To the design office,

We run fire cover for road tunnels, bus depots and large halls. We need a tracked firefighting robot, driven by radio, that goes in ahead of the crew. It must clear smoke with a fan, blow water mist and throw a solid jet from a water cannon. With partner services we will take 40 a year.

It has to pass our doors and ride on our trailer. With everything lowered it may be 3.0 m long, 1.6 m wide and 2.2 m high, and weigh 2,800 kg ready for work. It must clear 140 mm under the belly, drive at 1 m/s on the flat, turn on the spot, and climb a 35% ramp while a charged hose drags on it with 5 kN. If it fails inside, we winch it out with 25 kN.

The fan should move at least 35,000 m³/h, and the mist should be at least 350 L/min. The jet needs 1,900 L/min for normal use and 4,250 L/min where the supply allows, both at 1 MPa at the nozzle. Air and jet must aim from level to 40° up. Our hoses end in Storz B couplings and carry up to 16 bar.

It works in smoke with little oxygen, in heat and under falling water. It should run for 0.7 hours with fan, mist and tracks all working. If the radio link is lost, drive and fan must be cut off within one second, the aim must hold, and the jet must be shut within ten seconds. A crew member (1,000 N) must be able to step on the deck.

A steel fabrication shop will build it. It welds by hand and lifts with one hoist, and there are to be no press tools for this product.

Regards,
Head of equipment

# The design

**What the ramp, the hose and the jet ask for**

At the 2,800 kg limit, a 35% ramp pulls back with 2,800 × 9.81 × 0.33 = 9.1 kN. The hose adds 5 kN, so the tracks must pull 14.1 kN. The large jet leaves a 45 mm bore at 44.7 m/s. That is 71 kg/s, and it pushes back with 71 × 44.7 = 3.2 kN. These two loads size the tracks and the aiming gear.

**Aiming with the tracks instead of a turntable**

One tilting duct carries the fan, the mist ring and the jet pipe, so one pair of cylinders aims all three. A turntable would let the duct turn on its own. But at 45° the tail of the duct swings 204 mm below the deck, into a well that is open to the rear. A turning duct would have to clear the whole deck, which lifts the lowered height from 1.92 m to 2.12 m before the ring itself is added. It would also need water and oil passed through the ring. The tracks must turn the robot on the spot anyway, so they aim it sideways.

**One battery, one motor, three pumps**

An engine would starve in smoke, so a 320 V, 140 Ah battery feeds a 55 kW motor. Separate electric drives would waste less power. However, the fan needs 31 kW at 2,600 rpm, or 114 N m. Scaled by torque from the 108 kg main motor, an electric fan motor weighs about 70 kg, high up and in the wet airstream. A 40 cm³ hydraulic motor weighs 14 kg and is rated at 130 N m here. The price is about 8 kW lost in the fan's oil loop.

The three pumps share one shaft. One runs the fan in a closed loop, one serves tracks and cylinders, and a small gear pump drives the mist booster. Fan, booster and flat travel take 39 + 9 + 7 = 55 kW. On a ramp the controller slows the fan.

**Tracks that pull in both directions**

Each bought travel drive gives 1,500 N m at a belt radius of 158 mm, or 9.5 kN. The pair gives 19 kN against the 14.1 needed, which leaves 4.9 for rolling resistance. Eleven teeth at 90 mm pitch and 61 rpm give 1.0 m/s. Turning on the spot takes about 0.7 × 25.1 × 1.44 / 4 = 6.3 kN m, which is 5.5 kN per track.

In reverse, the drive's peak of 2,000 N m pulls the idler back with 12.7 × (1 + cos 37°) = 22.8 kN. The recoil spring is fitted 100 mm short at 250 N/mm, so it holds 25 kN and the belt stays tight. A grease cylinder sets the belt tension separately.

Rollers and idlers are sand-cast ductile iron, turned, on grooved bronze bushes behind mud seals. If half the robot stands on one roller, its bushes see 12.5 kN / (2 × 40 × 30) = 5 MPa. Each track unit is built on the bench and held by eight M16 bolts.

**A frame of plate and hollow section**

With no press tools, the frame is S355: laser-cut plate, brake folds and sawn sections, welded by hand. The battery slides into a tub between the tracks, which keeps 397 kg low. The tub's underside is 165 mm above the ground. The tow eyes are 20 mm plate. With 14 mm beyond the hole, a 25 kN pull shears one at 25,000 / (2 × 14 × 20) = 45 MPa.

The body is 2 and 3 mm mild steel and, once the duct and the hose inlet are off, lifts away whole. Covers sit on foam with spacers, so that screws can't crush it.

**Holding the duct against its own jet**

The duct turns on two 40 mm pins, 400 mm below the fan axis. The jet pipe is 410 mm above that axis, so the jet tries to throw the mouth upward. With the nozzle tipped 10° down, the lever is 0.99 m and the moment 3.2 kN m. The cylinders then have to pull, with their smaller area. At 80 bar two of 40 mm bore and 25 mm rod pull 12.3 kN. Their shortest lever, at 45°, is 0.36 m, which gives 4.4 kN m and leaves 1.2 for the duct's weight and the fan's thrust. Load-holding valves keep the angle without power.

The duct is 3 mm stainless steel, rolled and seam-welded, because it lives in water. Its bush seats are bored after welding.

**A fan that comes out as a cartridge**

Motor, coupling, spindle and bearings form one unit that slides through the 184 mm bore of its mount, up to its flange. The jaw coupling carries 325 N m against 130 × 1.4 = 182 when hot. Twelve aluminium blades need a twisted aerofoil. At 480 a year, investment casting from one wax die suits them better than milling each from a billet. Each blade pulls outward with an estimated 8 kN, and two 8 mm dowels take that at 80 MPa. Seven curved vanes behind the rotor, along the airflow, straighten the swirl and hold the nacelle.

**Water across a moving joint**

Jet water runs in DN80 stainless pipe through a ball valve that a spring shuts. It crosses the tilt axis in a swivel, which a braided hose feeds so that the swivel doesn't act as a third bearing. Without losses, the nozzle's 45 mm bore gives 4,250 L/min, and a screw-in tip of 30 mm gives 1,900. Thirty-six brass swirl nozzles of 11 L/min make the mist.

Oil and mist hoses cross the tilt axis in slack loops. From the well's floor up, the fan hoses are 880 mm long for a straight distance of 765 to 785 mm. Leads to the duct leave the body through a sealing grommet, and the units on deck are IP67.

**Assembly and service**

The frame is welded and bored, then takes tracks, battery, power unit, tank and water line while the platform is open. The swivel hose's lower union is proved at that stage. The shell is then lowered over it. Guiding it by hand could crush fingers, so it is steered with four lines through the deck's still empty unit holes. The pivot stands enter the well's slots first, with 4 mm to spare on each side, so their heads are bevelled and start with 11. At the kerbs the shell has 3 mm, so sloped tabs in their four corners catch its edge up to 28 mm off. The duct is hoisted on complete with fan and mist ring. The jet pipe, the nozzle and the deck covers go on last. Hatches reach motor, tank, cabinet and valves. The battery leaves forwards through its own door.

**Check against the brief**

- Size: met. 2.66 of 3.0 m from lamps to hose coupling, 1.41 of 1.6 m over the skirt screws, 1.92 of 2.2 m high when lowered with the nozzle in line.
- Mass: estimated at 2,557 kg, to be weighed.
- Belly clearance: met, 165 mm against 140.
- Speed: 1.0 m/s by calculation, with no margin, so it is to be tested.
- Turning on the spot: 5.5 kN per track against 9.5 by calculation; the friction of 0.7 is assumed, so it is to be tested.
- Ramp with hose: the drives suffice. At 2,557 kg the belts need a friction of 13.3 / 23.7 = 0.56, so grip on wet concrete is to be tested.
- Winching: the eye holds, at 45 MPa where S355 yields in shear at about 200; the welds behind it are to be tested. The spring brakes stay shut, so the tracks drag, with about 0.7 × 25.1 = 18 kN on the flat. Up the 35% ramp the pull becomes 16.6 + 8.3 = 24.9 kN of the winch's 25, so the brakes need a hand release, and the drive motors a bypass past their closed valves. Neither is in the model yet.
- Air: estimated at 40,000 m³/h, to be tested.
- Mist: 36 × 11 = 396 L/min by calculation, to be tested.
- Jet: both flows are calculated without losses for 1 MPa at the nozzle, and are to be tested. A usual nozzle coefficient of 0.97 leaves 4,140 and 1,840 L/min, so the bores must grow to about 46 and 30.5 mm. At 4,250 L/min the pipe runs at 13 m/s and the 50 mm bore of the nozzle joint at 36 m/s, so the hose must supply clearly more than 1 MPa. How much, within the 16 bar rating, is to be tested.
- Aim: met, 0 to 45° against 0 to 40°.
- Run time: not shown yet. With electrical losses the load is about 60 kW, so a battery of 120 Ah, with 320 × 120 × 0.95 = 36.5 kWh, would last only 0.6 hours. This one has 140 Ah, and its 320 × 140 × 0.95 = 42.6 kWh last 0.7 hours. That passes by only about 1% on an estimated load, so it is to be tested, and the loss from ageing worked out. If it falls short, the fan can run 5% slower, which saves 39 × (1 − 0.95³) = 5.6 kW and leaves an estimated 38,000 m³/h. Scaled from 340 kg for 120 Ah, the pack weighs 397 kg, which the mass limit allows. It is 1,460 mm long, in a tub of 1,520.
- Lost radio: the receiver opens both stop channels after 0.5 s, and the jet shuts in 6 s. Load-holding valves, worm gear and track brakes hold the aim. To be tested.
- Deck: the largest cover sags about 5 mm under 1,000 N, to be tested.
- Hoses: the Storz B coupling is met, and at 16 bar the pipe wall sees 1.6 × 88.9 / (2 × 3) = 24 MPa. With such a supply the booster has to stay off, since it could push the mist ring above 16 bar. So a pressure switch in its outlet opens at 15 bar, and the controller then cuts off its oil until the mist is next turned on, or the booster would start again as soon as the pressure fell. The controller must also run the booster up over three seconds, to give the switch time; that isn't in the model yet. How far the pressure still rises is to be tested. The parts list gives the monitor joint, mist valve, cooling valve and booster no pressure rating; they must be ordered for 16 bar.
- Smoke, heat and falling water: nothing on board burns air, and four spray heads wet the deck. But outside air cools the motor, inverter and oil, so the heat it stands is to be tested. The oil's 14 kW need 14 / 18 × 50 = 39 K, so oil at the usual limit of 80 °C allows air of only 41 °C. The buyer must say how hot the air gets; above that, the cooler must grow or be fed by the hose. Covers on foam and an IP66 motor face the falling water, but the body's tightness is to be tested.
- Shop: met, no piece needs a press tool, and the units are lifted one at a time.

Some weak spots stay open. The oil rests only 34 s in its 62 L tank, so heat control depends on the cooler and on the air round it. Only their bolt holes locate the battery runners for welding, so bolts must hold them in place. The edge strips fit only one way round. The swirl discs' slanted holes need a drill jig. Laser-cut edges are drawn sharp and must be broken by hand.

design.py (build123d, millimetres) builds the pieces and their assembly, and ends with product, the parts list, where each made piece names the folder of its shop programs. Its other words: bodies: what moves as one, the first standing still; joins: how the copies of a body hold; joints: a tree, each at 0 in the pose drawn; stops: copies that meet at the end of a range; loops: pins that close a linkage; couples: gears, screws, belts and cables; rolls: how it runs on the floor; springs: their two ends; cables: drawn only; order: each copy with the way it comes from, and how far; show: about six seconds of the product at work; along: threaded on before the wire is fixed; slings: cloth or cord fast to two bodies; carries: the load of its use; yearly: how many are made in a year; spec: the ratings, loads, sizes and flows of such a product; drives: what moves each axis; tools: tool points with their payload; tolerances: datums, sizes and fits that matter, by piece. Part 1 of 6:

FILE: design.py
"""Tracked electro-hydraulic smoke-extraction and firefighting robot. The fan mouth points to -x; left is -y."""

import math
from functools import cache

from build123d import *


# ---- Running gear. Along the axles, sizes count outward from the middle of the belt.
TRACK_Y, BELT_W = 575, 250
BELT_PITCH, CARCASS, TREAD_H, CORD = 90, 26, 26, 8
BELT_Z = CARCASS + TREAD_H
GUIDE_IN, GUIDE_OUT, GUIDE_H = 20, 44, 26
DRIVE_HOLE = (46, 30)
RAMP_R, SAG_R, SAGS, CARRIER_TOP = 435, 2500, ((-480, 476), (470, 468)), 482
IDLER_AT, IDLER_R = (-1015, 345), 145
SPROCKET_AT, SPROCKET_R = (1000, 340), 150
TEETH, TOOTH_H, SPROCKET_T = 11, 22, 25
ROLLER_R, ROLLER_WAIST, ROLLER_HALF, ROLLER_TREAD = 65, 70, 86, 38
ROLLER_XS = (-720, -360, 0, 360, 720)
ROLLER_Z, CARRIER_Z = BELT_Z + ROLLER_R, CARRIER_TOP - ROLLER_R
AXLE_D, AXLE_COLLAR, AXLE_TAP = 30, 36, 34
AXLE_SHIM = (30, 17, 2)  # one at each end of an axle, peeled to the gap as it was welded
BUSH_D, BUSH_L, BUSH_FLANGE = 38, 40, (46, 4)
BUSH_TIGHT, BUSH_PLAY = 0.08, 0.14  # pressing a bush in takes half of the play
JOURNAL_D = AXLE_D - 0.02  # 30 h8, the seat of the cassette seal; so the play of a wheel lies in its bushes
BUSH_GROOVE = (3, 1.5)  # two of them lead the grease along the bush to the seal
GREASE_WAY = 5  # through the outer bolt and the axle to the middle of the wheel
JOURNAL_RELIEF = (2, 0.6, 0.5)  # width, depth and corner radius
GREASE_BOLT, NIPPLE_TAP = (16, 40, 24, 10), 8  # thread, length, across flats and head, as ISO 4017
SEAL_D, SEAL_W, SEAL_DEPTH = 47, 10, 15  # cassette seal 30 x 47 x 10
SEAL_GRIP = 0.1  # its running sleeve is so much under size, and stands still on the axle
IDLER_HALF, IDLER_HUB, IDLER_RIM, IDLER_WEB = 70, 76, 34, 16
IDLER_NOSE = 30  # the turned length of the hub
IDLER_SLOTS, IDLER_SLOT_R, IDLER_SLOT_W = 6, 98, 22
BEAM_IN, BEAM_T, BEAM_X, BEAM_Z = 90, 10, (-850, 800), (82, 418)
TUNNEL_Z, TUNNEL_X, WEB_T, WEB_XS = (280, 410), -810, 8, (250, 770)
REAR_ROOF_X, GUSSET_X, GUSSET_TIP, GUSSET_OUT = 560, 890, 15, 20  # floor and rear roof of the beam run out to the drive
WRAP_R, WRAP_T, WRAP_W, WRAP_LEG, WRAP_LEAN = 112, 10, 85, 325, 8  # the drive housing: 40 kN of belt pull stress it to 170 MPa at most
YOKE_IN, YOKE_T, YOKE_H, YOKE_X, YOKE_END = 73, 15, 95, -850, -620
BULKHEAD_X, BULKHEAD_T, THICK = -210, 20, 20
RECOIL, ROD_L, ROD_SOCKET = 60, 580, 30  # the nut starts on the rod while the spring is free
ADJUSTER_PISTON, ADJUSTER_BARREL, TAKE_UP = (45, 150), (70, 190), 40  # grease moves the idler so far either way
ADJUSTER_X = YOKE_X + THICK + TAKE_UP
GREASE_X, SEAT_X = ADJUSTER_X + THICK / 2, ADJUSTER_X + THICK
SPRING_WIRE, SPRING_D, SPRING_COILS, SPRING_FREE = 25, 126, 15, 660  # 250 N/mm; 25 kN of preload against 22.8 kN from the drive's peak in reverse
STOP_TUBE, SPACER_TUBE = (70, 60), (20, 10)
SPRING_L = BULKHEAD_X - SEAT_X
DRIVE_PILOT, DRIVE_PCD, HUB_PILOT, HUB_PCD, DRIVE_BOLTS = 165, 192, 180, 212, 9  # travel drive of the 2.5 t class
DRIVE_DRAINS = (-35, 35)
JIG_HOLES = [(-700, 360), (700, 200), (850, 360), (900, 200)]
SKIRT_T, SKIRT_Z = 3, (122, 418)
SKIRT_GAP = BELT_W / 2 - SKIRT_T - BEAM_IN - BEAM_T
SKIRT_SLOTS, SLOT_W, SLOT_Z, SLOT_LEAN = ((-360, 170), (97, 130), (502, 97)), 76, 190, 40  # foot and height of each
SKIRT_SCREWS = [(x + dx, z) for x in (-790, -126, 312, 754) for dx, z in ((0, 182), (-20, 238))]

# ---- Frame
FLOOR_Z, FLOOR_T = 600, 8
FLOOR_TOP = FLOOR_Z + FLOOR_T
RAIL, RAIL_Y, RAIL_X = (60, 100, 4), 410, (-970, 1000)
CROSS_RAIL, CROSS_RAIL_L, OUTRIGGER_X, OUTRIGGER_L = (60, 40, 3), 1200, 400, 200
TUB_X, TUB_Y, TUB_Z, TUB_T = 760, 380, (165, 560), 5
MEMBER, MEMBER_X, MEMBER_Z = (100, 80, 6), 540, 245
MEMBER_ACCESS = 22  # for the head of a battery bolt
RUNNER, RUNNER_L, RUNNER_PLAY, PACK_STOP = (60, 6), 1516, 2, (676, 40, 10)  # the battery slides in on two angles, up to a bar
MEMBER_Y = TRACK_Y - BEAM_IN - BEAM_T - THICK
FLANGE, FLANGE_Z = (220, 160), 235
FLANGE_BOLTS = [(x, z) for x in (-85, 85) for z in (180, 245)]
DOOR_SCREWS = [(y, z) for y in (-360, 360) for z in (230, 350, 470)]
TOW_LAP, TOW_DEPTH = 130, 86  # the tongue of a tow eye lies so far along the web of the rail
KERB_T, KERB_H, KERB_GAP = 8, 34, 3  # the shell is lowered over the kerbs with this gap all round
GUIDE_TAB = (35, 100, 25)  # depth, height and lean of the tabs that catch the shell's edge
SHELL_SHIM, SHELL_HOLE = (16, 36, 2.9), 10  # a shim fills the gap at each screw; the kerbs are tapped through the shell's holes
AIR_SLOT, AIR_SLOT_X, AIR_SLOT_YS = (80, 11), -1145, range(-374, 375, 22)  # air for motor and inverter comes in here, and leaves by the vent fan
SEAM = 0.05  # the gap at which curved pieces are fitted up for welding
STAND_Y, STAND_FOOT, STAND_R, BRACE_Z = 215, 135, 55, 720
STAND_BEVEL = (9, 7)  # height and depth, on both faces of the head; it ends above the flange of the pivot pin
FORK_T, FORK_R, FORK_GAP = 12, 35, 21
FORK_TAB, TAB_PLAY = (50, 5), 0.3  # locates the fork in a slot of the platform
PIVOT_D, PIVOT_TUBE, PIVOT_BUSH, PIVOT_PCD = 40, (70, 44, 394), (48, 50), 68
PIVOT_FLANGE, PIVOT_SHIM, RETAINER_TAP = (62, 4.7), 3, 16
SHIELD_Y, SHIELD_T, SHIELD_Z, SHIELD_X = 295, 6, (174, 558), RAIL_X[1] + CROSS_RAIL[0]  # skid and grille round the oil cooler, bolted on so that the cooler comes out
SHIELD_BAR, SHIELD_BOLT_YS = (580, 40, 20), (-255, -85, 85, 255)
SHIELD_RIB, SHIELD_RIB_YS, SHIELD_RIB_TOP = (50, 10), range(-220, 221, 110), 512  # one rib bears the 18 kN that the tracks can push, at 205 MPa
SHIELD_SLOT, SHIELD_SLOT_PITCH = (280, 20), 30

# ---- Shell
SKIN, DECK_T = 2, 3
SHELL_Y, SHELL_Z, DECK_Z = 660, 597, 1015
NOSE_X, BROW_X, NOSE_R, TAIL_X, TAIL_R = -1205, -1183, 280, 1080, 100
SIDE_X = (-880, 960)
CREASE_Z, CREASE_RISE = 875, 6.5
SCREW_Z, SCREW_XS = 625, range(-810, 941, 250)
END_SCREW_YS, NOSE_SCREW_ANGLES = (-300, 0, 300), (6, 55)
PANEL_T, PANEL_H, PANEL_BEVEL = SKIN, 12, 45
PANEL_RELIEF = 1  # at each end of a fold; the weld closes it
LOWER_PANEL, UPPER_PANEL = (-298, 672, 659, 711), (78, 750, 774, 826)  # the face: ends of its lower edge, bottom, top
HOOD_Y, HOOD_Z, HOOD_OUT, LAMP_Y = 340, (806, 870), 20, 240
BUMPER_Z, BUMPER_OUT = (600, 690), 14
EDGE_X, EDGE_Z, EDGE_SCREW_Z, EDGE_SCREW_XS = (-925, 980), 562, 583, range(-805, 951, 195)  # the black band under the shell
WELL_X, WELL_Y, WELL_Z, DRIP = 220, 485, 785, 15  # open through the tail: the fan draws its air there, and water runs off
TROUGH_FRONT, TROUGH_REAR = 90, 116  # from the pitch axis to the two faces of the trough under the swivel
STAND_SLOT, STAND_SEAL, SEAL_GRIP = (220, 28), (260, 64, 3), 0.6
STRUT_SLOT, STRUT_SLOT_X = (210, 62), -53
BOOT_FLANGE, BOOT_FOLDS, BOOT_FOLD_H = (250, 100, 5), ((220, 72), (170, 68), (120, 64), (70, 60)), 11
BOOT_CUFF = (56, 47, 24)  # outside, bore and length; it is stretched by 6 % over the cylinder
HATCH, HATCH_X, HATCH_Y, HATCH_LAP = (660, 440), -600, 425, 25  # over the cabinet and the oil tank
SERVICE_HATCH, SERVICE_XS = (660, 400), (-15, 840)  # over the motor; across the deck over inverter and battery plug; in the well over the water valves
HAND_COVER, HAND_COVERS = (240, 160), [(470, -565), (80, 525), (760, 568)]  # over the water strainer, the valve bank and the vent fan
COVER_EDGE, COVER_TAPE, FOAM = 12, 20, (4.5, 3)  # every cover is screwed down on spacers, which leaves its foam squeezed by a third
DECK_BEAM, DECK_BEAM_X, DECK_BEAM_L = (40, 30, 3), -250, 1260
STRINGER_Y = 202  # between the hatches
INLET_Y, INLET_Z = -450, 695
AERIAL_AT, AERIAL_H = (888, -540), 530
STOPS = [(1025, -575), (1025, 575), (-1090, 110)]  # both rear corners and the nose, outside the sweep of the duct
ISOLATOR_AT, CHARGE_AT, BEACON_AT = (-985, -250), (-985, 250), (925, 570)
SPRINKLERS = [(255, -590), (-1050, -430), (-1050, 430), (255, 590)]
SPRINKLER_THREAD = (12, 1, 10)
SPRINKLER_TAIL, SPRINKLER_PORT = 30, (2, 12)  # the end of its stem; size and height of the four ports under its deflector
COOLING_TUBE, PUSH_FITTING = (10, 8), (16, 25, 18)  # push-in fittings for tube 10 x 1: body, arm and depth of a socket
TUBE_Z = DECK_Z - SPRINKLER_TAIL - PUSH_FITTING[1] + PUSH_FITTING[2]
UNIT_FLANGE, UNIT_BODY, UNIT_SCREW_R, UNIT_GASKET = (68, 5), (28, 30), 27, (2, 1.6)  # what stands on the deck; its gasket, free and squeezed
UNIT_Z = DECK_Z + UNIT_GASKET[1]
EARTH_BOSS, EARTH_BOSS_AT = (25, 15), (330, -530)  # welded under the deck, its face left bare

# ---- Duct. Its pieces lie in a frame of their own: Z runs back along the fan axis from the mouth, Y up, X to the right.
PITCH, PITCH_RANGE = 22, (0, 45)
PIVOT, PIVOT_S, PIVOT_DROP = (435, 1055), 1100, 400
WALL = 3
THROAT_R, BARREL_R, INTAKE_R = 285, 345, 322
COWL_S, CONE_S, BARREL_S, INTAKE_S, END_S = 52, 355, 800, 1190, 1490
BAND_R, BAND_T, BAND_S, BAND_SCREW_S, BAND_ANGLES = BARREL_R - WALL - 1, 5, (INTAKE_S - 30, INTAKE_S + 13), 1174, range(54, 360, 72)  # 1 clear of the barrel, 4 of the blades
GUARD_T, GUARD_RING_T, GUARD_SCREW_R = 4, 6, 334
GUARD_SPOKES, GUARD_SPOKE_W, GUARD_SLOTS, GUARD_SLOT_W = 16, 6, range(69, 310, 24), 20  # the blades are 200 behind the slots
RING_W, RING_WALL, MIST_NOZZLES, MIST_THREAD = 40, 6, 36, (13.16, 1.337)  # G1/4
MIST_HEX, MIST_BORE, MIST_ORIFICE, FEED_HOLE = (19, 14), (7, 24), 3, 25
SWIRL_D, SWIRL_T, SWIRL_SEAT, SWIRL_TIGHT = 8, 4, 12, 0.05
SWIRL_HOLES, SWIRL_HOLE_D, SWIRL_HOLE_R, SWIRL_SKEW = 4, 2, 2.1, 30
RING_R = BARREL_R - RING_W / 2
TAB_ANGLES, TAB, TAB_SCREWS = (70, 110, 225, 315), (25, 130, 4), (85, 115)
FEED_H, FEED_END = -400, 150
PIPE_D, PIPE_WALL, PIPE_H, ELBOW_R = 88.9, 3, 410, 114  # DN80, long-radius elbows to ISO 3419
PIPE_COLLAR = (112, 8)
SADDLE_T, SADDLE_S, SADDLE_SCREW = 15, (335, 1115), 62
STRAP_W, STRAP_T, STRAP_START, STRAP_ARC = 25, 4, 25, 130  # each saddle stands on a strap that runs down both sides of the duct
SADDLE_EAR, SADDLE_TAP = 22, 18
RISER_Y, RISER_S, RISER_H, RISER_R = 400, 1590, 150, 180
TRUNNION_D, TRUNNION_S, TRUNNION_H = 35, 620, -55
STRUT_Y, STRUT_FOOT = 385, (-163, 700)
STRUT_TUBE, STRUT_BORE, STRUT_ROD, STRUT_EYE, STRUT_OUT = 50, 40, 25, 20, 225
STRUT_PORTS = (130, 180)
JOINT_S, NOZZLE_RANGE = 10, (-10, 20)
HOSE_S, HOSE_ANGLES, HOSE_LEAN = 1130, (163, 17), 10
CAMERA_AT, CAMERA_TURN = (-135, 372, 1365), 50
CAMERA_FLOOR, CAMERA_LEAD = 6, (0, -24)
WELL_GROMMET, HOSE_GROMMET, DRAIN_GROMMET, LEAD_GROMMET, SWIVEL_GROMMET = 56, 46, 25, 12, 140  # their holes, which pass the hoses' end nuts; the last goes straight down over its leaning hose
GROMMET_TIGHT, SPLIT_TIGHT = 0.3, 2  # on the radius; the split ones seal
MIST_HOSE, FAN_HOSE = 38, 25
LOOM = {"fan pickup": (6, -8, -12), "inclinometer": (6, 8, -2), "nozzle motor": (7, -8, 8), "rear camera": (7, 6, 15), "fan drain": (12, 8, -14)}  # diameter and place in the grommet

# ---- Fan
NACELLE_R, NACELLE_S, CAP_H, CAP_R = 140, (760, 1160), 110, 80
CAP_LAP, CAP_PLAY, CAP_ANGLES = 20, 0.5, range(45, 360, 90)  # the cap comes off, for the spanner at the motor's hoses
VANES, VANE_S, VANE_T = 7, (920, 1150), 4
VANE_TURN, VANE_R, VANE_NOSE = 40, 150, 66  # the air leaves the blades 43 degrees off the axis
MOUNT_T, SLEEVE_PILOT, SLEEVE_PCD = 12, 184, 210  # the whole drive, with its motor, passes the bore of the mount
SLEEVE_D, SLEEVE_S, CAP_PCD, HOUSING_PCD = 160, (1080, 1205), 92, 140
FAN_BEARING, SPINDLE_END, KEY = (35, 72, 17), 30, (8, 7, 40)  # 6207, key to DIN 6885
KEY_DEPTH, KEY_TOP, SPINDLE_COLLAR, SEAT_TIGHT, END_TIGHT = 4, 18.3, 42, 0.005, 0.01
SLEEVE_FLANGE, SLEEVE_RIM, SPACER_BORE, CAP_TAP, HOUSING_TAP, HUB_TAP = 14, 234, 63, 15, 26, 24
SAE_B, SAE_B_EARS, SAE_B_SPIGOT, SAE_B_TAP = (101.6, 146), 174, 9.7, 24  # two-bolt flange to SAE J744: pilot and bolt distance
FAN_SHAFT, FAN_MOTOR_BODY, FAN_MOTOR_FLANGE, FAN_PORT_R = (25.4, 46), (120, 185), 14, 84  # shaft SAE 25-1
FAN_BLOCK = (92, -105, -30)  # nine pistons of 17, with a stroke of 19.6, give 40 cm3
JAW_D, JAW_HUB, JAW_GAP, SPIDER_BORE = 80, (66, 45), 24, 38  # jaw coupling size 38: 325 N m against 182, which is 130 at 60 C
COUPLING_Z, COUPLING_L, HOUSING_LIP = 11, 2 * JAW_HUB[1] + JAW_GAP, 10  # from the motor's face
HOUSING_L, HOUSING_FLANGE = COUPLING_Z + COUPLING_L + HOUSING_LIP + 2, (176, 30)
HUB_S, HUB_L, HUB_DISC, BLADE_FOOT = 1222, 56, 14, 14
BLADES, BLADE_BOLT_RS, BLADE_TIP = 12, (98, 124), 332
DOWEL, DOWELS = (8, 24), [(111, -14), (111, 14)]  # they place a blade and bear its 8 kN, 80 MPa in shear
BALANCE_PCD, BALANCE_SCREWS = 132, 3  # the blades are matched within 2 g; washers under these screws bring the rotor to G 6.3, 350 g mm
BLADE_SECTIONS = (  # radius, chord, thickness, camber, angle: 40,000 m3/h for 31 kW at 2600 rpm
    (132, 56, 13, 0, 0), (150, 80, 13, 3, 30), (180, 120, 12, 7, 52), (230, 130, 9, 8, 48), (285, 125, 7, 7.5, 41), (340, 115, 5, 7, 35),
)
FAN_PORT_S = 810

UNION, G2, G_HALF = (87.88, 2.309, 25), (59.6, 2.309, 22), (20.96, 1.814, 16)  # G3, G2 and G1/2 to ISO 228: diameter, pitch, length
NIPPLE_L, NIPPLE_BORE = 45, 76
TEE_X, TEE_ARM, SOCKET_X = 700, 86, (1015, 1070)
VALVE_Y, VALVE_HALF = -200, 60
STAND_PIPE_Y, SWIVEL_ARM, SWIVEL_COLLAR = 580, 85, 106
SUPPORTS = [((900, INLET_Y), 0), ((1000, INLET_Y), 0), ((TEE_X, 0), 90), ((TEE_X, 380), 90)]
INLET_END, INLET_BORE = 1325, 75
JET_BORES, JET_END, TIP_L = (50, 45, 30), 125, 15  # the entry, the mouth of the nozzle, and the tip that screws into it
SHROUD_THREAD, TIP_THREAD = (64, 2, 26), (48, 2, 26)
INLET_GASKET, NOZZLE_GASKET = (6, 5), (2.5, 2)  # free and squeezed

# ---- Power and control
PACK, PACK_BOLT_Y = (1460, 680, 260), 310
PACK_Z = MEMBER_Z + MEMBER[1] / 2 + RUNNER[1]
PACK_TOP, PLUG_TOP, PLUG_THREAD = PACK_Z + PACK[2] + 3, 630, (64, 2, 16)
SKID, SKID_X, MOUNT_H, MOUNT_STUD = (640, 430, 10), -760, 40, 10
MOTOR_X, MOTOR_L, MOTOR_H, MOTOR_FOOT, BELL_L = -700, 360, 160, 20, 140
SHAFT_Z = FLOOR_TOP + MOUNT_H + SKID[2] + MOTOR_H
TANK, TANK_AT, TANK_T = (670, 360, 300), (-605, 430), 3  # 62 L of oil; 109 L/min pass through it, and rest 34 s
BAFFLE, TANK_PLUG = (530, 280), (-275, -130)  # the oil comes back outboard, and goes round the front of the baffle to the suction
CLEAN_OUT, CLEAN_OUT_X, CLEAN_OUT_PCD, TANK_GASKET = (260, 200, 10), -170, 232, (2, 1.6)
SUCTION_H, BOSS_D = 86, 70
TANK_PORTS = [((175, -TANK[1] / 2, SUCTION_H), (0, -1, 0)), *[((x, y, TANK[2]), (0, 0, 1)) for x, y in ((255, 100), (40, 100), (255, -100), (135, -100))]]
CABINET, CABINET_AT, CABINET_T, RIM = (560, 340, 200), (-600, -440), 3, (25, 6)
CABINET_Z = FLOOR_TOP + 20
FLANGE_T = 6  # the flanges of what is screwed to the cabinet
BOARD, BOARD_AT, BOARD_HOLES = (160, 260, 1.6), (90, 0), [(x, y) for x in (-74, 21, 74) for y in (-124, -60, 0, 60, 124)]
RADIO_AT, CONVERTER_AT, BOX_HOLES = (-130, -80), (-130, 80), (190, 90)
ENTRY, ENTRY_Z, ENTRY_YS, ENTRY_ZS = (260, 105), 125, range(-105, 106, 30), (-30, 0, 30)
PLUG_XS = (60, 34, 8)  # three rows of plugs on the board, in line with the three rows of the cable entry
FOOT_T = 12
BUFFER_H = 158  # low enough to pass over the cabinet to the hatch
BOOSTER_SWITCH = (145, 97, 130)  # top of the pressure switch in the booster's outlet
FEET = {  # middle and spacing of the four M8 bolts of what stands on the platform or hangs under it
    "Tank base": (TANK_AT, (560, 396)),
    "Inverter": ((50, 0), (220, 270)),
    "Valve bank": ((125, 510), (360, 100)),
    "Booster pump": ((100, INLET_Y), (160, 190)),
    "Vent fan": ((870, 545), (176, 176)),
    "Buffer battery": ((-985, -400), (120, 290)),
    "Oil cooler": ((930, 0), (100, 520)),
}
VENT_D, COOLER_HEAD = 186, ((-10, 55), (60, 200))  # the cooler's ports stand up through the platform
PACK_SOCKET, PACK_SOCKET_D, HOSE_WINDOW_AT, HOSE_WINDOW_D, DRAIN_HOLE = (-40, -220), 90, (75, 303), 140, (-215, 310)
FLOOR_DRAINS = [(830, 0), (-1080, 520), (-200, 620), (-200, -620), (930, -610)]
EARTHS = {"motor": ((-1098, -10), 90), "cabinet": ((-230, -590), 180), "inverter": ((-160, 100), 0), "battery": ((-140, -160), 0), "shell": ((460, -595), 180)}  # on bare spots of the platform
CABINET_EARTH, LUG_T = (-150, 45), 2

SIDES = (-1, 1)
BASE = (Align.CENTER, Align.CENTER, Align.MIN)
CLEARANCE = {4: 4.5, 5: 5.5, 6: 6.6, 8: 9, 10: 11, 12: 13.5, 16: 17.5, 20: 22}
CLINCH_HOLE = {4: 5.4, 5: 6.4, 6: 8.7}


def sin(degrees):
    return math.sin(math.radians(degrees))


def cos(degrees):
    return math.cos(math.radians(degrees))


def circle_of(count, diameter, start=0):
    return [(diameter / 2 * cos(a), diameter / 2 * sin(a)) for a in (start + 360 * k / count for k in range(count))]


def corners_of(size, middle=(0, 0)):
    return [(middle[0] + i * size[0] / 2, middle[1] + j * size[1] / 2) for i in SIDES for j in SIDES]


def outline(*corners):
    """A face through corners (x, y) or (x, y, radius)."""
    with BuildSketch() as face:
        Polygon(*[c[:2] for c in corners], align=None)
        for x, y, radius in (c for c in corners if len(c) > 2):
            fillet(face.vertices().sort_by_distance((x, y, 0))[0], radius)
    return face.sketch


def folded(line, t, radius):
    """The section of a bent sheet: its outside runs along the line, which turns left at each corner."""
    ways = [(Vector(b) - Vector(a)).normalized() for a, b in zip(line, line[1:])]
    lefts = [Vector(-w.Y, w.X) for w in (ways[0], *ways, ways[-1])]
    inside = [Vector(p) + (m + n) * (t / (1 + m.dot(n))) for p, m, n in zip(line, lefts, lefts[1:])]
    inside = [(p.X, p.Y) for p in reversed(inside)]
    return outline(line[0], *[(*p, radius + t) for p in line[1:-1]], line[-1], inside[0], *[(*p, radius) for p in inside[1:-1]], inside[-1])


def revolved(*profile, mode=Mode.ADD):
    """Revolves a profile of (radius, z) about Z into the open part."""
    revolve(Plane.XZ * outline(*profile), Axis.Z, mode=mode)


def mirrored(*half):
    """A profile from the axis out and back, of which the half above z = 0 is given."""
    return (0, half[0][1]), *half, *[(r, -z, *fillets) for r, z, *fillets in reversed(half) if z], (0, -half[0][1])


def round_bar(d, start, end, mode=Mode.ADD):
    way = Vector(end) - Vector(start)
    with Locations(Plane(start, z_dir=way)):
        Cylinder(d / 2, way.length, align=BASE, mode=mode)


def bore(d, start, end):
    round_bar(d, start, end, Mode.SUBTRACT)


def block(xs, ys, zs, mode=Mode.ADD):
    with Locations((sum(xs) / 2, sum(ys) / 2, sum(zs) / 2)):
        Box(xs[1] - xs[0], ys[1] - ys[0], zs[1] - zs[0], mode=mode)


def holes(d, points):
    """Round holes in the open sketch."""
    with Locations(*points):
        Circle(d / 2, mode=Mode.SUBTRACT)


def tapped(d, depth, start, way):
    """A blind thread, and the tap drill's hole three pitches beyond it."""
    pitch = {5: 0.8, 6: 1, 8: 1.25, 10: 1.5, 12: 1.75, 16: 2}[d]
    bore(d, start, Vector(start) + Vector(way) * depth)
    bore(d - pitch, start, Vector(start) + Vector(way) * (depth + 3 * pitch))


def radial(angle, radius, s):
    return Vector(radius * cos(angle), radius * sin(angle), s)


def washer(outside, inside, t):
    with BuildPart() as part:
        with BuildSketch():
            Circle(outside / 2)
            Circle(inside / 2, mode=Mode.SUBTRACT)
        extrude(amount=t)
    return part.part


def flat_bar(width, height, t):
    with BuildPart() as part:
        Box(width, height, t, align=BASE)
    return part.part


def hollow_section(section, length):
    width, height, wall = section
    with BuildPart() as part:
        with BuildSketch():
            RectangleRounded(width, height, 2 * wall)
            RectangleRounded(width - 2 * wall, height - 2 * wall, wall, mode=Mode.SUBTRACT)
        extrude(amount=length)
    return part.part


def pipe(length):
    return washer(PIPE_D, PIPE_D - 2 * PIPE_WALL, length)


def flanged_bush(inside, outside, length, flange):
    with BuildPart() as part:
        r, seat = inside / 2, (outside + BUSH_TIGHT) / 2
        revolved((r, flange[1] - 0.5), (r + 0.5, flange[1]), (flange[0] / 2, flange[1]), (flange[0] / 2, 0), (seat, 0), (seat, 1 - length), (seat - 0.5, -length), (r, -length))
    return part.part


@cache
def screw(standard, d, length):
    """ISO 4017 hexagon bolt, ISO 4762 cap screw, ISO 7380 button head or ISO 7045 pan head."""
    with BuildPart() as part:
        Cylinder(d / 2, length, align=(Align.CENTER, Align.CENTER, Align.MAX))
        if standard == "ISO4017":
            flats, height = {6: (10, 4), 8: (13, 5.3), 10: (16, 6.4), 12: (18, 7.5), 16: (24, 10)}[d]
            with BuildSketch():
                RegularPolygon(flats / 2, 6, major_radius=False)
            extrude(amount=height)
        elif standard == "ISO7045":
            revolved((0, 0), (2.8, 0), (2.8, 1.1), (1.6, 2.4), (0, 2.4))
        else:
            if standard == "ISO4762":
                head, height, key = {4: (7, 4, 3), 5: (8.5, 5, 4), 6: (10, 6, 5), 8: (13, 8, 6), 10: (16, 10, 8), 12: (18, 12, 10)}[d]
                Cylinder(head / 2, height, align=BASE)
            else:
                head, height, key = {4: (7.6, 2.2, 2.5), 6: (10.5, 3.3, 4), 8: (14, 4.4, 5)}[d]
                revolved((0, 0), (head / 2, 0), (head / 2, 0.15 * height), (0.4 * head, 0.65 * height), (0.22 * head, height), (0, height))
            with BuildSketch(Plane.XY.offset(height)):
                RegularPolygon(key / 2, 6, major_radius=False)
            extrude(amount=-0.55 * height, mode=Mode.SUBTRACT)
    return part.part


def clinch_nut(d):
    with BuildPart() as part:
        body, height = {4: (7.9, 2), 5: (8.7, 2), 6: (11, 4)}[d]
        revolved((d / 2, -0.9), (CLINCH_HOLE[d] / 2, -0.9), (CLINCH_HOLE[d] / 2, 0), (body / 2, 0), (body / 2, height), (d / 2, height))
    return part.part


def hexagon_nut(d, flats, height):
    with BuildPart() as part:
        with BuildSketch():
            RegularPolygon(flats / 2, 6, major_radius=False)
            Circle(d / 2, mode=Mode.SUBTRACT)
        extrude(amount=height)
    return part.part


def at(origin, up=(0, 0, 1), along=None):
    return Location(Plane(origin, x_dir=along, z_dir=up))


def across(side, x, z, out=0):
    """On an axle of a track, Z outward."""
    return at((x, side * (TRACK_Y + out), z), (0, side, 0), (1, 0, 0))


def upright(y, t, x=0, z=0):
    """A plate drawn in x and z, its middle at y."""
    return at((x, y + t / 2, z), (0, -1, 0), (1, 0, 0))


def athwart(x, y=0, z=0):
    """A piece drawn in y and z, from x rearward."""
    return at((x, y, z), (1, 0, 0), (0, 1, 0))


def duct_frame(pitch):
    return Pos(PIVOT[0], 0, PIVOT[1]) * Rot(0, pitch, 0) * Pos(-PIVOT_S, 0, PIVOT_DROP) * Location(Plane.YZ)


def trunnion_at(pitch):
    return (duct_frame(pitch) * Pos(0, TRUNNION_H, TRUNNION_S)).position - Vector(STRUT_FOOT[0], 0, STRUT_FOOT[1])


DUCT = duct_frame(PITCH)
STRUT_L = trunnion_at(PITCH).length
STRUT_RANGE = [trunnion_at(pitch).length - STRUT_L for pitch in PITCH_RANGE]


# ======== Running gear

BELT_CIRCLES = [  # what the belt's inner face runs round, clockwise from the left; a sag has a negative radius
    (*IDLER_AT, IDLER_R),
    (SAGS[0][0], SAGS[0][1] + SAG_R, -SAG_R),
    (0, CARRIER_Z, ROLLER_R),
    (SAGS[1][0], SAGS[1][1] + SAG_R, -SAG_R),
    (*SPROCKET_AT, SPROCKET_R),
    (ROLLER_XS[-1], BELT_Z + RAMP_R, RAMP_R),
    (ROLLER_XS[0], BELT_Z + RAMP_R, RAMP_R),
]
ROLLERS = [*[(x, ROLLER_Z) for x in ROLLER_XS], (0, CARRIER_Z)]
BEAM_BOLTS = [(i * MEMBER_X + x, z) for i in SIDES for x, z in FLANGE_BOLTS]


def belt_line(out):
    """The closed line that lies so far outside the belt's inner face, from the rear of the sprocket on."""
    circles = BELT_CIRCLES[4:] + BELT_CIRCLES[:5]
    normals = [math.degrees(math.atan2(b[1] - a[1], b[0] - a[0]) + math.acos((a[2] - b[2]) / math.dist(a[:2], b[:2]))) for a, b in zip(circles, circles[1:])]
    edges, last = [], None
    for (x, z, r), enter, leave in zip(circles, [0, *normals], [*normals, 0]):
        middle = enter + ((leave - enter + 180) % 360 - 180) / 2
        points = [Vector(x, z) + radial(a, r + out, 0) for a in (enter, middle, leave)]
        edges += [*([Edge.make_line(last, points[0])] if last else []), Edge.make_three_point_arc(*points)]
        last = points[2]
    return Wire(edges)


def make_track_belt():
    """Endless rubber belt on steel cores: a drive hole at each pitch, and between them tread bars and two rows of guide lugs."""
    cord = belt_line(CORD)
    count = round(cord.length / BELT_PITCH)
    ways = [cord.tangent_at(k / count / 2) for k in range(2 * count)]
    stations = [Location(cord.position_at(k / count / 2), math.degrees(math.atan2(w.Y, w.X))) * Pos(0, -CORD) for k, w in enumerate(ways)]
    with BuildPart() as part:
        with BuildSketch():
            add(Face(belt_line(CARCASS), [belt_line(0)]))
        extrude(amount=BELT_W / 2, both=True)
        for low, high, shape in ((GUIDE_IN, BELT_W / 2, outline((-31, 18), (31, 18), (17, BELT_Z), (-17, BELT_Z))), (GUIDE_IN, GUIDE_OUT, outline((-21, 6), (-9, -GUIDE_H), (9, -GUIDE_H), (21, 6)))):
            with BuildSketch(Plane.XY.offset(low), Plane.XY.offset(-high)):
                with Locations(*stations[1::2]):
                    add(shape)
            extrude(amount=high - low)
        with BuildSketch():
            with Locations(*[s * Pos(0, CARCASS / 2) for s in stations[::2]]):
                Rectangle(DRIVE_HOLE[0], CARCASS + 12)
        extrude(amount=DRIVE_HOLE[1] / 2, both=True, mode=Mode.SUBTRACT)
    return part.part


def make_sprocket():
    with BuildPart() as part:
        with BuildSketch():
            Circle(SPROCKET_R)
            with PolarLocations(SPROCKET_R, TEETH):
                add(outline((-6, -19), (TOOTH_H, -8, 5), (TOOTH_H, 8, 5), (-6, 19)))
            Circle(HUB_PILOT / 2, mode=Mode.SUBTRACT)
            holes(CLEARANCE[12], circle_of(DRIVE_BOLTS, HUB_PCD))
        extrude(amount=SPROCKET_T)
    return part.part


def make_drive_motor():
    """The fixed part of the travel drive: piston motor, brake, valve block and the spindle of the hub."""
    with BuildPart() as part:
        face, pilot = -BEAM_IN, DRIVE_PILOT / 2 - 0.05
        revolved((0, -205), (72, -205), (78, -195), (78, face - BEAM_T), (pilot, face - BEAM_T + 1), (pilot, face), (108, face), (108, face + 20), (92, face + 24), (92, -34), (62, -34), (62, 30), (0, 30))
        block((-55, 55), (-48, 48), (-245, -205))
        for y in (-24, 24):
            round_bar(26, (-70, y, -225), (-55, y, -225))
        for x in DRIVE_DRAINS:
            round_bar(16, (x, 0, -245), (x, 0, -255))
        for x, y in circle_of(DRIVE_BOLTS, DRIVE_PCD):
            bore(12, (x, y, face), (x, y, face + 24))
    return part.part


def make_drive_hub():
    """The turning part of the travel drive: the drum of the planetary gears, with its cover."""
    with BuildPart() as part:
        face, pilot = -SPROCKET_T / 2, HUB_PILOT / 2 - 0.05
        revolved((62.1, -33), (118, -33), (118, face), (pilot, face), (pilot, 20), (88, 24), (88, 68, 4), (54, 68), (48, 80), (0, 80), (0, 30.1), (62.1, 30.1))
        for x, y in circle_of(DRIVE_BOLTS, HUB_PCD):
            bore(12, (x, y, face), (x, y, -33))
        for x, y in circle_of(8, 146, 22.5):
            round_bar(13, (x, y, 68), (x, y, 75))
        bore(20, (0, 0, 80), (0, 0, 66))
    return part.part


def make_oil_plug():
    with BuildPart() as part:
        revolved((0, -12), (10, -12), (10, 0), (16, 0), (16, 3), (14, 5), (0, 5))
        with BuildSketch(Plane.XY.offset(5)):
            RegularPolygon(5, 6, major_radius=False)
        extrude(amount=-6, mode=Mode.SUBTRACT)
    return part.part


def wheel_bore(half):
    """A seal seat at each end, and the bore for the two bushes."""
    seal, bush, floor = SEAL_D / 2, BUSH_D / 2, half - SEAL_DEPTH
    revolved(*mirrored((seal + 0.8, half), (seal, half - 0.8), (seal, floor), (bush + 0.6, floor), (bush, floor - 0.6)), mode=Mode.SUBTRACT)


def roller_waist():
    """The faces that stay as cast, between which the guide lugs of the belt run."""
    inner = ROLLER_HALF - ROLLER_TREAD
    return (ROLLER_R, inner), (ROLLER_WAIST / 2, inner - 1.5, 5)


def make_roller():
    with BuildPart() as part:
        revolved(*mirrored((ROLLER_R - 3, ROLLER_HALF), (ROLLER_R, ROLLER_HALF - 3), *roller_waist()))
        wheel_bore(ROLLER_HALF)
    return part.part


def idler_slots():
    """The ring of slots in the web, drafted both ways from the parting."""
    with BuildSketch() as slots:
        for k in range(IDLER_SLOTS):
            SlotArc(Edge.make_circle(IDLER_SLOT_R, start_angle=360 * k / IDLER_SLOTS + 15, end_angle=360 * k / IDLER_SLOTS + 45), IDLER_SLOT_W)
    for way in SIDES:
        extrude(slots.sketch, way * IDLER_WEB, taper=-3, mode=Mode.SUBTRACT)


def idler_web():
    """The faces that stay as cast, from the hub out to the rim."""
    return [(IDLER_HUB / 2 + 3, IDLER_HALF - IDLER_NOSE), (IDLER_HUB / 2 + 4.5, IDLER_WEB / 2, 6), (IDLER_R - 22, IDLER_WEB / 2, 5), (IDLER_R - 19, IDLER_RIM / 2, 3)]


def make_idler():
    with BuildPart() as part:
        revolved(*mirrored((IDLER_HUB / 2, IDLER_HALF), (IDLER_HUB / 2, IDLER_HALF - IDLER_NOSE), *idler_web(), (IDLER_R, IDLER_RIM / 2)))
        idler_slots()
        wheel_bore(IDLER_HALF)
    return part.part


def collar_half(wheel_half):
    return wheel_half - SEAL_DEPTH - BUSH_L - 0.2


def axle(half, wheel_half):
    """The collar between the two hardened journals takes the side thrust. Grease comes in at the +Z end, and leaves through the collar."""
    with BuildPart() as part:
        r, collar, (wide, deep, corner) = JOURNAL_D / 2, collar_half(wheel_half), JOURNAL_RELIEF
        revolved(*mirrored((r - 1, half), (r, half - 2), (r, collar + wide), (r - deep, collar + wide, corner), (r - deep, collar, corner), (AXLE_COLLAR / 2, collar)))
        for side in SIDES:
            tapped(16, AXLE_TAP, (0, 0, side * half), (0, 0, -side))
        bore(GREASE_WAY, (0, 0, half), (0, 0, -GREASE_WAY))
        bore(GREASE_WAY - 1, (0, 0, 0), (AXLE_COLLAR, 0, 0))
    return part.part


def make_roller_axle():
    return axle(BEAM_IN - AXLE_SHIM[2], ROLLER_HALF)


def make_idler_axle():
    return axle(YOKE_IN - AXLE_SHIM[2], IDLER_HALF)


def make_axle_shim():
    return washer(*AXLE_SHIM)


def make_grease_bolt():
    """The outer bolt of an axle. It is drilled through, and carries the nipple."""
    with BuildPart() as part:
        d, length, flats, head = GREASE_BOLT
        with BuildSketch():
            RegularPolygon(flats / 2, 6, major_radius=False)
        extrude(amount=head)
        revolved((0, 0), (d / 2, 0), (d / 2, 1.5 - length), (d / 2 - 1.5, -length), (0, -length))
        bore(GREASE_WAY, (0, 0, head), (0, 0, -length))
        bore(6, (0, 0, head), (0, 0, head - NIPPLE_TAP))
    return part.part


def make_grease_nipple():
    with BuildPart() as part:
        with BuildSketch():
            RegularPolygon(3.5, 6, major_radius=False)
        extrude(amount=3)
        revolved((0, -5), (3, -5), (3, 3), (2.2, 5), (2.2, 6), (3.25, 7.5), (3.25, 8.5), (2, 10), (0, 10))
    return part.part


def make_wheel_bush():
    with BuildPart() as part:
        add(flanged_bush(JOURNAL_D + BUSH_PLAY, BUSH_D, BUSH_L, BUSH_FLANGE))
        width, depth = BUSH_GROOVE
        Box(AXLE_D + 2 * depth, width, 2 * BUSH_L, mode=Mode.SUBTRACT)
    return part.part


def make_wheel_seal():
    return washer(SEAL_D, AXLE_D - SEAL_GRIP, SEAL_W)


def beam_profile(rear):
    """A side of the track beam, with a hump for the top roller; its rear corners are given."""
    (front, _), (bottom, top) = BEAM_X, BEAM_Z
    return outline((front, top, 10), (front, 200, 20), (front + 90, bottom, 20), *rear, (70, top), (40, CARRIER_Z + 30, 15), (-40, CARRIER_Z + 30, 15), (-70, top))


def make_outer_beam_plate():
    with BuildPart() as part:
        with BuildSketch():
            add(beam_profile([(BEAM_X[1] - 40, BEAM_Z[0], 20), (BEAM_X[1], 130, 20), (BEAM_X[1], BEAM_Z[1], 10)]))
            holes(CLEARANCE[16], ROLLERS)
            holes(8, SKIRT_SCREWS)
            holes(40, BEAM_BOLTS)  # for the socket wrench
            holes(40, [(GREASE_X, IDLER_AT[1])])  # for the grease gun
            with Locations((BULKHEAD_X + 60, IDLER_AT[1])):
                RectangleRounded(70, 90, 15, mode=Mode.SUBTRACT)  # for the spanner on the tension nuts
        extrude(amount=BEAM_T)
    return part.part


def make_inner_beam_plate():
    with BuildPart() as part:
        with BuildSketch():
            x, z = SPROCKET_AT
            add(beam_profile([(BEAM_X[1] - 40, BEAM_Z[0], 20), (x + 70, z - 105), (x - 18, z + 128), (x - 380, BEAM_Z[1])]))
            with Locations(SPROCKET_AT):
                Circle(130)
                Circle(DRIVE_PILOT / 2, mode=Mode.SUBTRACT)
                holes(CLEARANCE[12], circle_of(DRIVE_BOLTS, DRIVE_PCD))
            holes(CLEARANCE[16], ROLLERS + BEAM_BOLTS)
            holes(8, JIG_HOLES)
        extrude(amount=BEAM_T)
    return part.part


def make_drive_housing():
    """A deep rib round the travel drive, on the inboard face of the plate. Its legs lap the box of the beam, in line with floor and roof."""
    with BuildPart() as part:
        with BuildSketch():
            with BuildLine():
                radii = (WRAP_R, WRAP_R + WRAP_T)
                for radius in radii:
                    ThreePointArc(*[radial(k * (90 + WRAP_LEAN), radius, 0) for k in (-1, 0, 1)])
                for side in SIDES:
                    inner, outer = [radial(side * (90 + WRAP_LEAN), radius, 0) for radius in radii]
                    leg = radial(side * (180 + WRAP_LEAN), WRAP_LEG, 0)
                    Polyline(inner, inner + leg, outer + leg, outer)
            make_face()
        extrude(amount=WRAP_W)
    return part.part


def gusseted(front):
    """Floor or roof of the beam. Its rear end runs out along the inner plate, clear of the sprocket."""
    with BuildPart() as part:
        box_end = BEAM_X[1] - 10
        with BuildSketch():
            add(outline((front, -BEAM_IN), (GUSSET_X, -BEAM_IN), (GUSSET_X, GUSSET_TIP - BEAM_IN), (box_end, GUSSET_OUT, 20), (box_end, BEAM_IN), (front, BEAM_IN)))
        extrude(amount=WEB_T / 2, both=True)
    return part.part


def make_beam_floor():
    return gusseted(TUNNEL_X)


def make_rear_roof():
    return gusseted(REAR_ROOF_X)


def make_beam_roof():
    return flat_bar(BULKHEAD_X + BULKHEAD_T - TUNNEL_X, 2 * BEAM_IN, WEB_T)


def make_beam_web():
    return flat_bar(2 * BEAM_IN, TUNNEL_Z[1] - TUNNEL_Z[0], WEB_T)


def make_bulkhead():
    with BuildPart() as part:
        with BuildSketch():
            Rectangle(2 * BEAM_IN, TUNNEL_Z[1] - TUNNEL_Z[0])
            Circle(CLEARANCE[20] / 2, mode=Mode.SUBTRACT)
        extrude(amount=BULKHEAD_T)
    return part.part


def make_yoke_arm():
    """Its tall tail slides between the floor and the roof of the beam."""
    with BuildPart() as part:
        with BuildSketch():
            neck, end, tall = YOKE_X - 40 - IDLER_AT[0], YOKE_END - IDLER_AT[0], (TUNNEL_Z[1] - TUNNEL_Z[0]) / 2 - 0.5
            side = [(0, YOKE_H / 2), (neck, YOKE_H / 2, 20), (neck + 30, tall, 10), (end, tall, 8)]
            add(outline(*side, *[(x, -z, *fillets) for x, z, *fillets in reversed(side)]))
            Circle(YOKE_H / 2)
            Circle(CLEARANCE[16] / 2, mode=Mode.SUBTRACT)
            with Locations((GREASE_X - IDLER_AT[0], 0)):
                SlotOverall(2 * TAKE_UP + 20, 24, mode=Mode.SUBTRACT)  # for the grease gun
        extrude(amount=YOKE_T)
    return part.part


def make_yoke_plate():
    with BuildPart() as part:
        with BuildSketch():
            Rectangle(2 * YOKE_IN, SPRING_D)
            Circle(CLEARANCE[16] / 2, mode=Mode.SUBTRACT)
        extrude(amount=THICK)
    return part.part


def make_adjuster_barrel():
    """Its flange is the seat of the spring, and holds the grease valve; the tension rod is screwed into its end."""
    with BuildPart() as part:
        (d, length), (piston, depth) = ADJUSTER_BARREL, ADJUSTER_PISTON
        revolved((0, 0), (SPRING_D / 2, 0), (SPRING_D / 2, THICK), (d / 2, THICK), (d / 2, length), (0, length))
        round_bar(14, (SPRING_D / 2 - 2, 0, THICK / 2), (SPRING_D / 2 + 8, 0, THICK / 2))
        bore(piston + 0.08, (0, 0, 0), (0, 0, depth - TAKE_UP))  # the grease behind the piston is drawn as part of the barrel
        bore(20, (0, 0, length), (0, 0, length - ROD_SOCKET))
    return part.part


def make_adjuster_piston():
    """It stands at the middle of its stroke, and is bolted to the yoke."""
    with BuildPart() as part:
        d, length = ADJUSTER_PISTON
        Cylinder(d / 2, length, align=BASE)
        bore(16, (0, 0, 0), (0, 0, ROD_SOCKET))
    return part.part


def make_stop_tube():
    """Guides the spring, and meets the adjuster at the end of the recoil."""
    return washer(*STOP_TUBE, BULKHEAD_X - ADJUSTER_X - ADJUSTER_BARREL[1] - RECOIL)


def make_recoil_spring():
    return washer(SPRING_D, SPRING_D - 2 * SPRING_WIRE, SPRING_L)


def make_tension_rod():
    with BuildPart() as part:
        Cylinder(10, ROD_L, align=(Align.CENTER, Align.CENTER, Align.MAX))
    return part.part


def make_tension_nut():
    return hexagon_nut(20, 30, 18)

def make_skirt():
    with BuildPart() as part:
        with BuildSketch():
            bottom, top = SKIRT_Z
            with BuildLine():
                ThreePointArc((-880, top), (-860, 325), (-906, 198))
                Polyline((-906, 198), (-755, bottom), (735, bottom), (892, 198))
                ThreePointArc((892, 198), (833, 322), (825, top))
                Line((825, top), (-880, top))
            make_face()
            for x, height in SKIRT_SLOTS:
                lean = height * sin(SLOT_LEAN) / cos(SLOT_LEAN)
                add(outline((x, SLOT_Z, 2), (x + SLOT_W, SLOT_Z, 2), (x + SLOT_W - lean, SLOT_Z + height, 2), (x - lean, SLOT_Z + height, 2)), mode=Mode.SUBTRACT)
            holes(CLEARANCE[8], SKIRT_SCREWS)
        extrude(amount=SKIRT_T)
    return part.part


def make_skirt_spacer():
    return washer(*SPACER_TUBE, SKIRT_GAP)


# ======== Frame

PACK_BOLTS = corners_of((2 * MEMBER_X, 2 * PACK_BOLT_Y))
KERB_IN = SKIN + KERB_GAP
RUNNER_Y = PACK[1] / 2 + RUNNER_PLAY + RUNNER[1]
EDGE_SCREWS = [(x, EDGE_SCREW_Z) for x in EDGE_SCREW_XS]
SKID_MOUNTS = [(SKID_X + x, side * (SKID[1] / 2 - 35)) for x in (-280, 80, 280) for side in SIDES]
CABINET_FEET = corners_of((CABINET[0] - 70, CABINET[1] - 100))
FORK_YS = [side * STRUT_Y + k * (FORK_GAP + FORK_T) / 2 for side in SIDES for k in SIDES]
SUPPORT_FRAMES = [Pos(x, y, FLOOR_TOP) * Rot(0, 0, turn) for (x, y), turn in SUPPORTS]
SUPPORT_BOLTS = [(-36, -78), (-36, 78)]
FLOOR_BOLTS = {name: corners_of(size, middle) for name, (middle, size) in FEET.items()}
FLOOR_BOLTS["Pipe support"] = [tuple((frame * Pos(*p)).position)[:2] for frame in SUPPORT_FRAMES for p in SUPPORT_BOLTS]
CABINET_MOUNTS = [(CABINET_AT[0] + x, CABINET_AT[1] + y) for x, y in CABINET_FEET]
FLOOR_M8 = [p for points in FLOOR_BOLTS.values() for p in points] + CABINET_MOUNTS + SKID_MOUNTS
SHIELD_BARS = [at((TUB_X + TUB_T + SHIELD_BAR[1] / 2, 0, SHIELD_Z[0] + SHIELD_T), (0, 0, 1), (0, 1, 0)), at((SHIELD_X, 0, FLOOR_Z - CROSS_RAIL[1] - SHIELD_BAR[1] / 2), (-1, 0, 0), (0, 1, 0))]
SHIELD_BOLTS = [bar * Pos(y, 0, -SHIELD_T) * Rot(180, 0, 0) for bar in SHIELD_BARS for y in SHIELD_BOLT_YS]

# The screws along the lower edge of the shell: a point of its outside, and the way out.
NOSE_SCREWS = [(Vector(NOSE_X, y, SCREW_Z), Vector(-1, 0, 0)) for y in END_SCREW_YS]
NOSE_SCREWS += [(Vector(NOSE_X + NOSE_R, side * (SHELL_Y - NOSE_R), SCREW_Z) + (way := Vector(-sin(a), side * cos(a), 0)) * NOSE_R, way) for side in SIDES for a in NOSE_SCREW_ANGLES]
TAIL_SCREWS = [(Vector(TAIL_X, y, SCREW_Z), Vector(1, 0, 0)) for y in END_SCREW_YS]
SIDE_SCREWS = [(Vector(x, side * SHELL_Y, SCREW_Z), Vector(0, side, 0)) for side in SIDES for x in SCREW_XS]

# One tab in each corner of the kerbs, nose before tail: X outward from the kerb's outside, Y up.
GUIDE_TABS = [
    at(Vector(x - end * r, side * (SHELL_Y - r), FLOOR_TOP) + (way := Vector(end * cos(45), side * sin(45), 0)) * (r - KERB_IN), way.cross(Vector(0, 0, 1)), way)
    for side in SIDES for end, x, r in ((-1, NOSE_X, NOSE_R), (1, TAIL_X, TAIL_R))
]


def plan(front, inset=0):
    """The body seen from above."""
    y = SHELL_Y - inset
    return outline((front + inset, -y, NOSE_R - inset), (TAIL_X - inset, -y, TAIL_R - inset), (TAIL_X - inset, y, TAIL_R - inset), (front + inset, y, NOSE_R - inset))


def nose_section(front, t, inset=0):
    y = SHELL_Y - inset
    return folded([(SIDE_X[0], y), (front + inset, y), (front + inset, -y), (SIDE_X[0], -y)], t, NOSE_R - inset - t)


def tail_section(t, inset=0):
    y = SHELL_Y - inset
    return folded([(SIDE_X[1], -y), (TAIL_X - inset, -y), (TAIL_X - inset, y), (SIDE_X[1], y)], t, TAIL_R - inset - t)


def make_platform():
    with BuildPart() as part:
        with BuildSketch():
            add(plan(NOSE_X, KERB_IN))
            holes(8, FLOOR_M8)
            holes(6, [point for point, _ in EARTHS.values()])
            for d, point in ((PACK_SOCKET_D, PACK_SOCKET), (HOSE_WINDOW_D, HOSE_WINDOW_AT), (DRAIN_GROMMET, DRAIN_HOLE), (VENT_D, FEET["Vent fan"][0])):
                holes(d, [point])
            holes(20, FLOOR_DRAINS)
            holes(40, [(TANK_AT[0] + TANK_PLUG[0], TANK_AT[1] + TANK_PLUG[1])])
            (x0, x1), (y0, y1) = COOLER_HEAD
            with Locations((FEET["Oil cooler"][0][0] + (x0 + x1) / 2, (y0 + y1) / 2)):
                RectangleRounded(x1 - x0 + 8, y1 - y0 + 8, 4, mode=Mode.SUBTRACT)
            with Locations(*[(AIR_SLOT_X, y) for y in AIR_SLOT_YS]):
                SlotOverall(*AIR_SLOT, mode=Mode.SUBTRACT)
            with Locations(*[(STRUT_FOOT[0], y) for y in FORK_YS]):
                Rectangle(FORK_TAB[0] + TAB_PLAY, FORK_T + TAB_PLAY, mode=Mode.SUBTRACT)
        extrude(amount=FLOOR_T)
    return part.part


def make_rail():
    return hollow_section(RAIL, RAIL_X[1] - RAIL_X[0])


def make_cross_rail():
    return hollow_section(CROSS_RAIL, CROSS_RAIL_L)


def make_outrigger():
    return hollow_section(CROSS_RAIL, OUTRIGGER_L)


def make_tub():
    with BuildPart() as part:
        bottom, top = TUB_Z
        extrude(Plane.YZ * folded([(-TUB_Y, top), (-TUB_Y, bottom), (TUB_Y, bottom), (TUB_Y, top)], TUB_T, 6), TUB_X, both=True)
        with BuildSketch(Plane.XZ):
            with Locations((-MEMBER_X, MEMBER_Z + 0.5), (MEMBER_X, MEMBER_Z + 0.5)):
                RectangleRounded(MEMBER[0] + 1, MEMBER[1] + 1, 2 * MEMBER[2])
        extrude(amount=TUB_Y, both=True, mode=Mode.SUBTRACT)
        for x, y in PACK_BOLTS:
            bore(32, (x, y, bottom), (x, y, bottom + TUB_T))
    return part.part


def tub_end():
    bottom, top = TUB_Z
    return outline((-TUB_Y, top), (-TUB_Y, bottom, 11), (TUB_Y, bottom, 11), (TUB_Y, top))


def make_tub_back():
    with BuildPart() as part:
        extrude(tub_end(), TUB_T)
    return part.part


def make_door_frame():
    with BuildPart() as part:
        with BuildSketch():
            add(tub_end())
            with Locations((0, TUB_Z[1])):
                RectangleRounded(PACK[1] + 10, 2 * (TUB_Z[1] - MEMBER_Z), 10, mode=Mode.SUBTRACT)
            holes(8, DOOR_SCREWS)
        extrude(amount=BEAM_T)
    return part.part


def make_battery_door():
    with BuildPart() as part:
        with BuildSketch():
            add(outline((2 - TUB_Y, FLOOR_Z - 4, 8), (2 - TUB_Y, TUB_Z[0], 11), (TUB_Y - 2, TUB_Z[0], 11), (TUB_Y - 2, FLOOR_Z - 4, 8)))
            holes(CLEARANCE[8], DOOR_SCREWS)
        extrude(amount=4)
    return part.part


def make_cross_member():
    with BuildPart() as part:
        add(hollow_section(MEMBER, 2 * MEMBER_Y))
        for side in SIDES:
            z = MEMBER_Y + side * PACK_BOLT_Y
            bore(CLEARANCE[12], (0, 0, z), (0, MEMBER[1], z))
            bore(MEMBER_ACCESS, (0, 0, z), (0, -MEMBER[1], z))
    return part.part


def make_beam_flange():
    with BuildPart() as part:
        with BuildSketch():
            with Locations((0, FLANGE_Z)):
                RectangleRounded(*FLANGE, 12)
            holes(16, FLANGE_BOLTS)
        extrude(amount=THICK)
    return part.part


def make_runner():
    with BuildPart() as part:
        leg, t = RUNNER
        with BuildSketch():
            add(outline((0, 0), (leg, 0), (leg, t), (t, t), (t, leg), (0, leg)))
        extrude(amount=RUNNER_L / 2, both=True)
        for side in SIDES:
            bore(CLEARANCE[12], (RUNNER_Y - PACK_BOLT_Y, 0, side * MEMBER_X), (RUNNER_Y - PACK_BOLT_Y, t, side * MEMBER_X))
    return part.part


def make_pack_stop():
    return flat_bar(*PACK_STOP)


def make_tow_eye():
    """Its tongue passes under the cross rail, and is welded along the web of the rail."""
    with BuildPart() as part:
        with BuildSketch():
            under, tongue = 6 - CROSS_RAIL[1], -CROSS_RAIL[0] - TOW_LAP
            add(outline((0, 0), (0, under), (tongue, under), (tongue, -TOW_DEPTH, 10), (68, -TOW_DEPTH, 25), (68, 0, 25)))
            holes(32, [(38, -42)])
        extrude(amount=THICK)
    return part.part
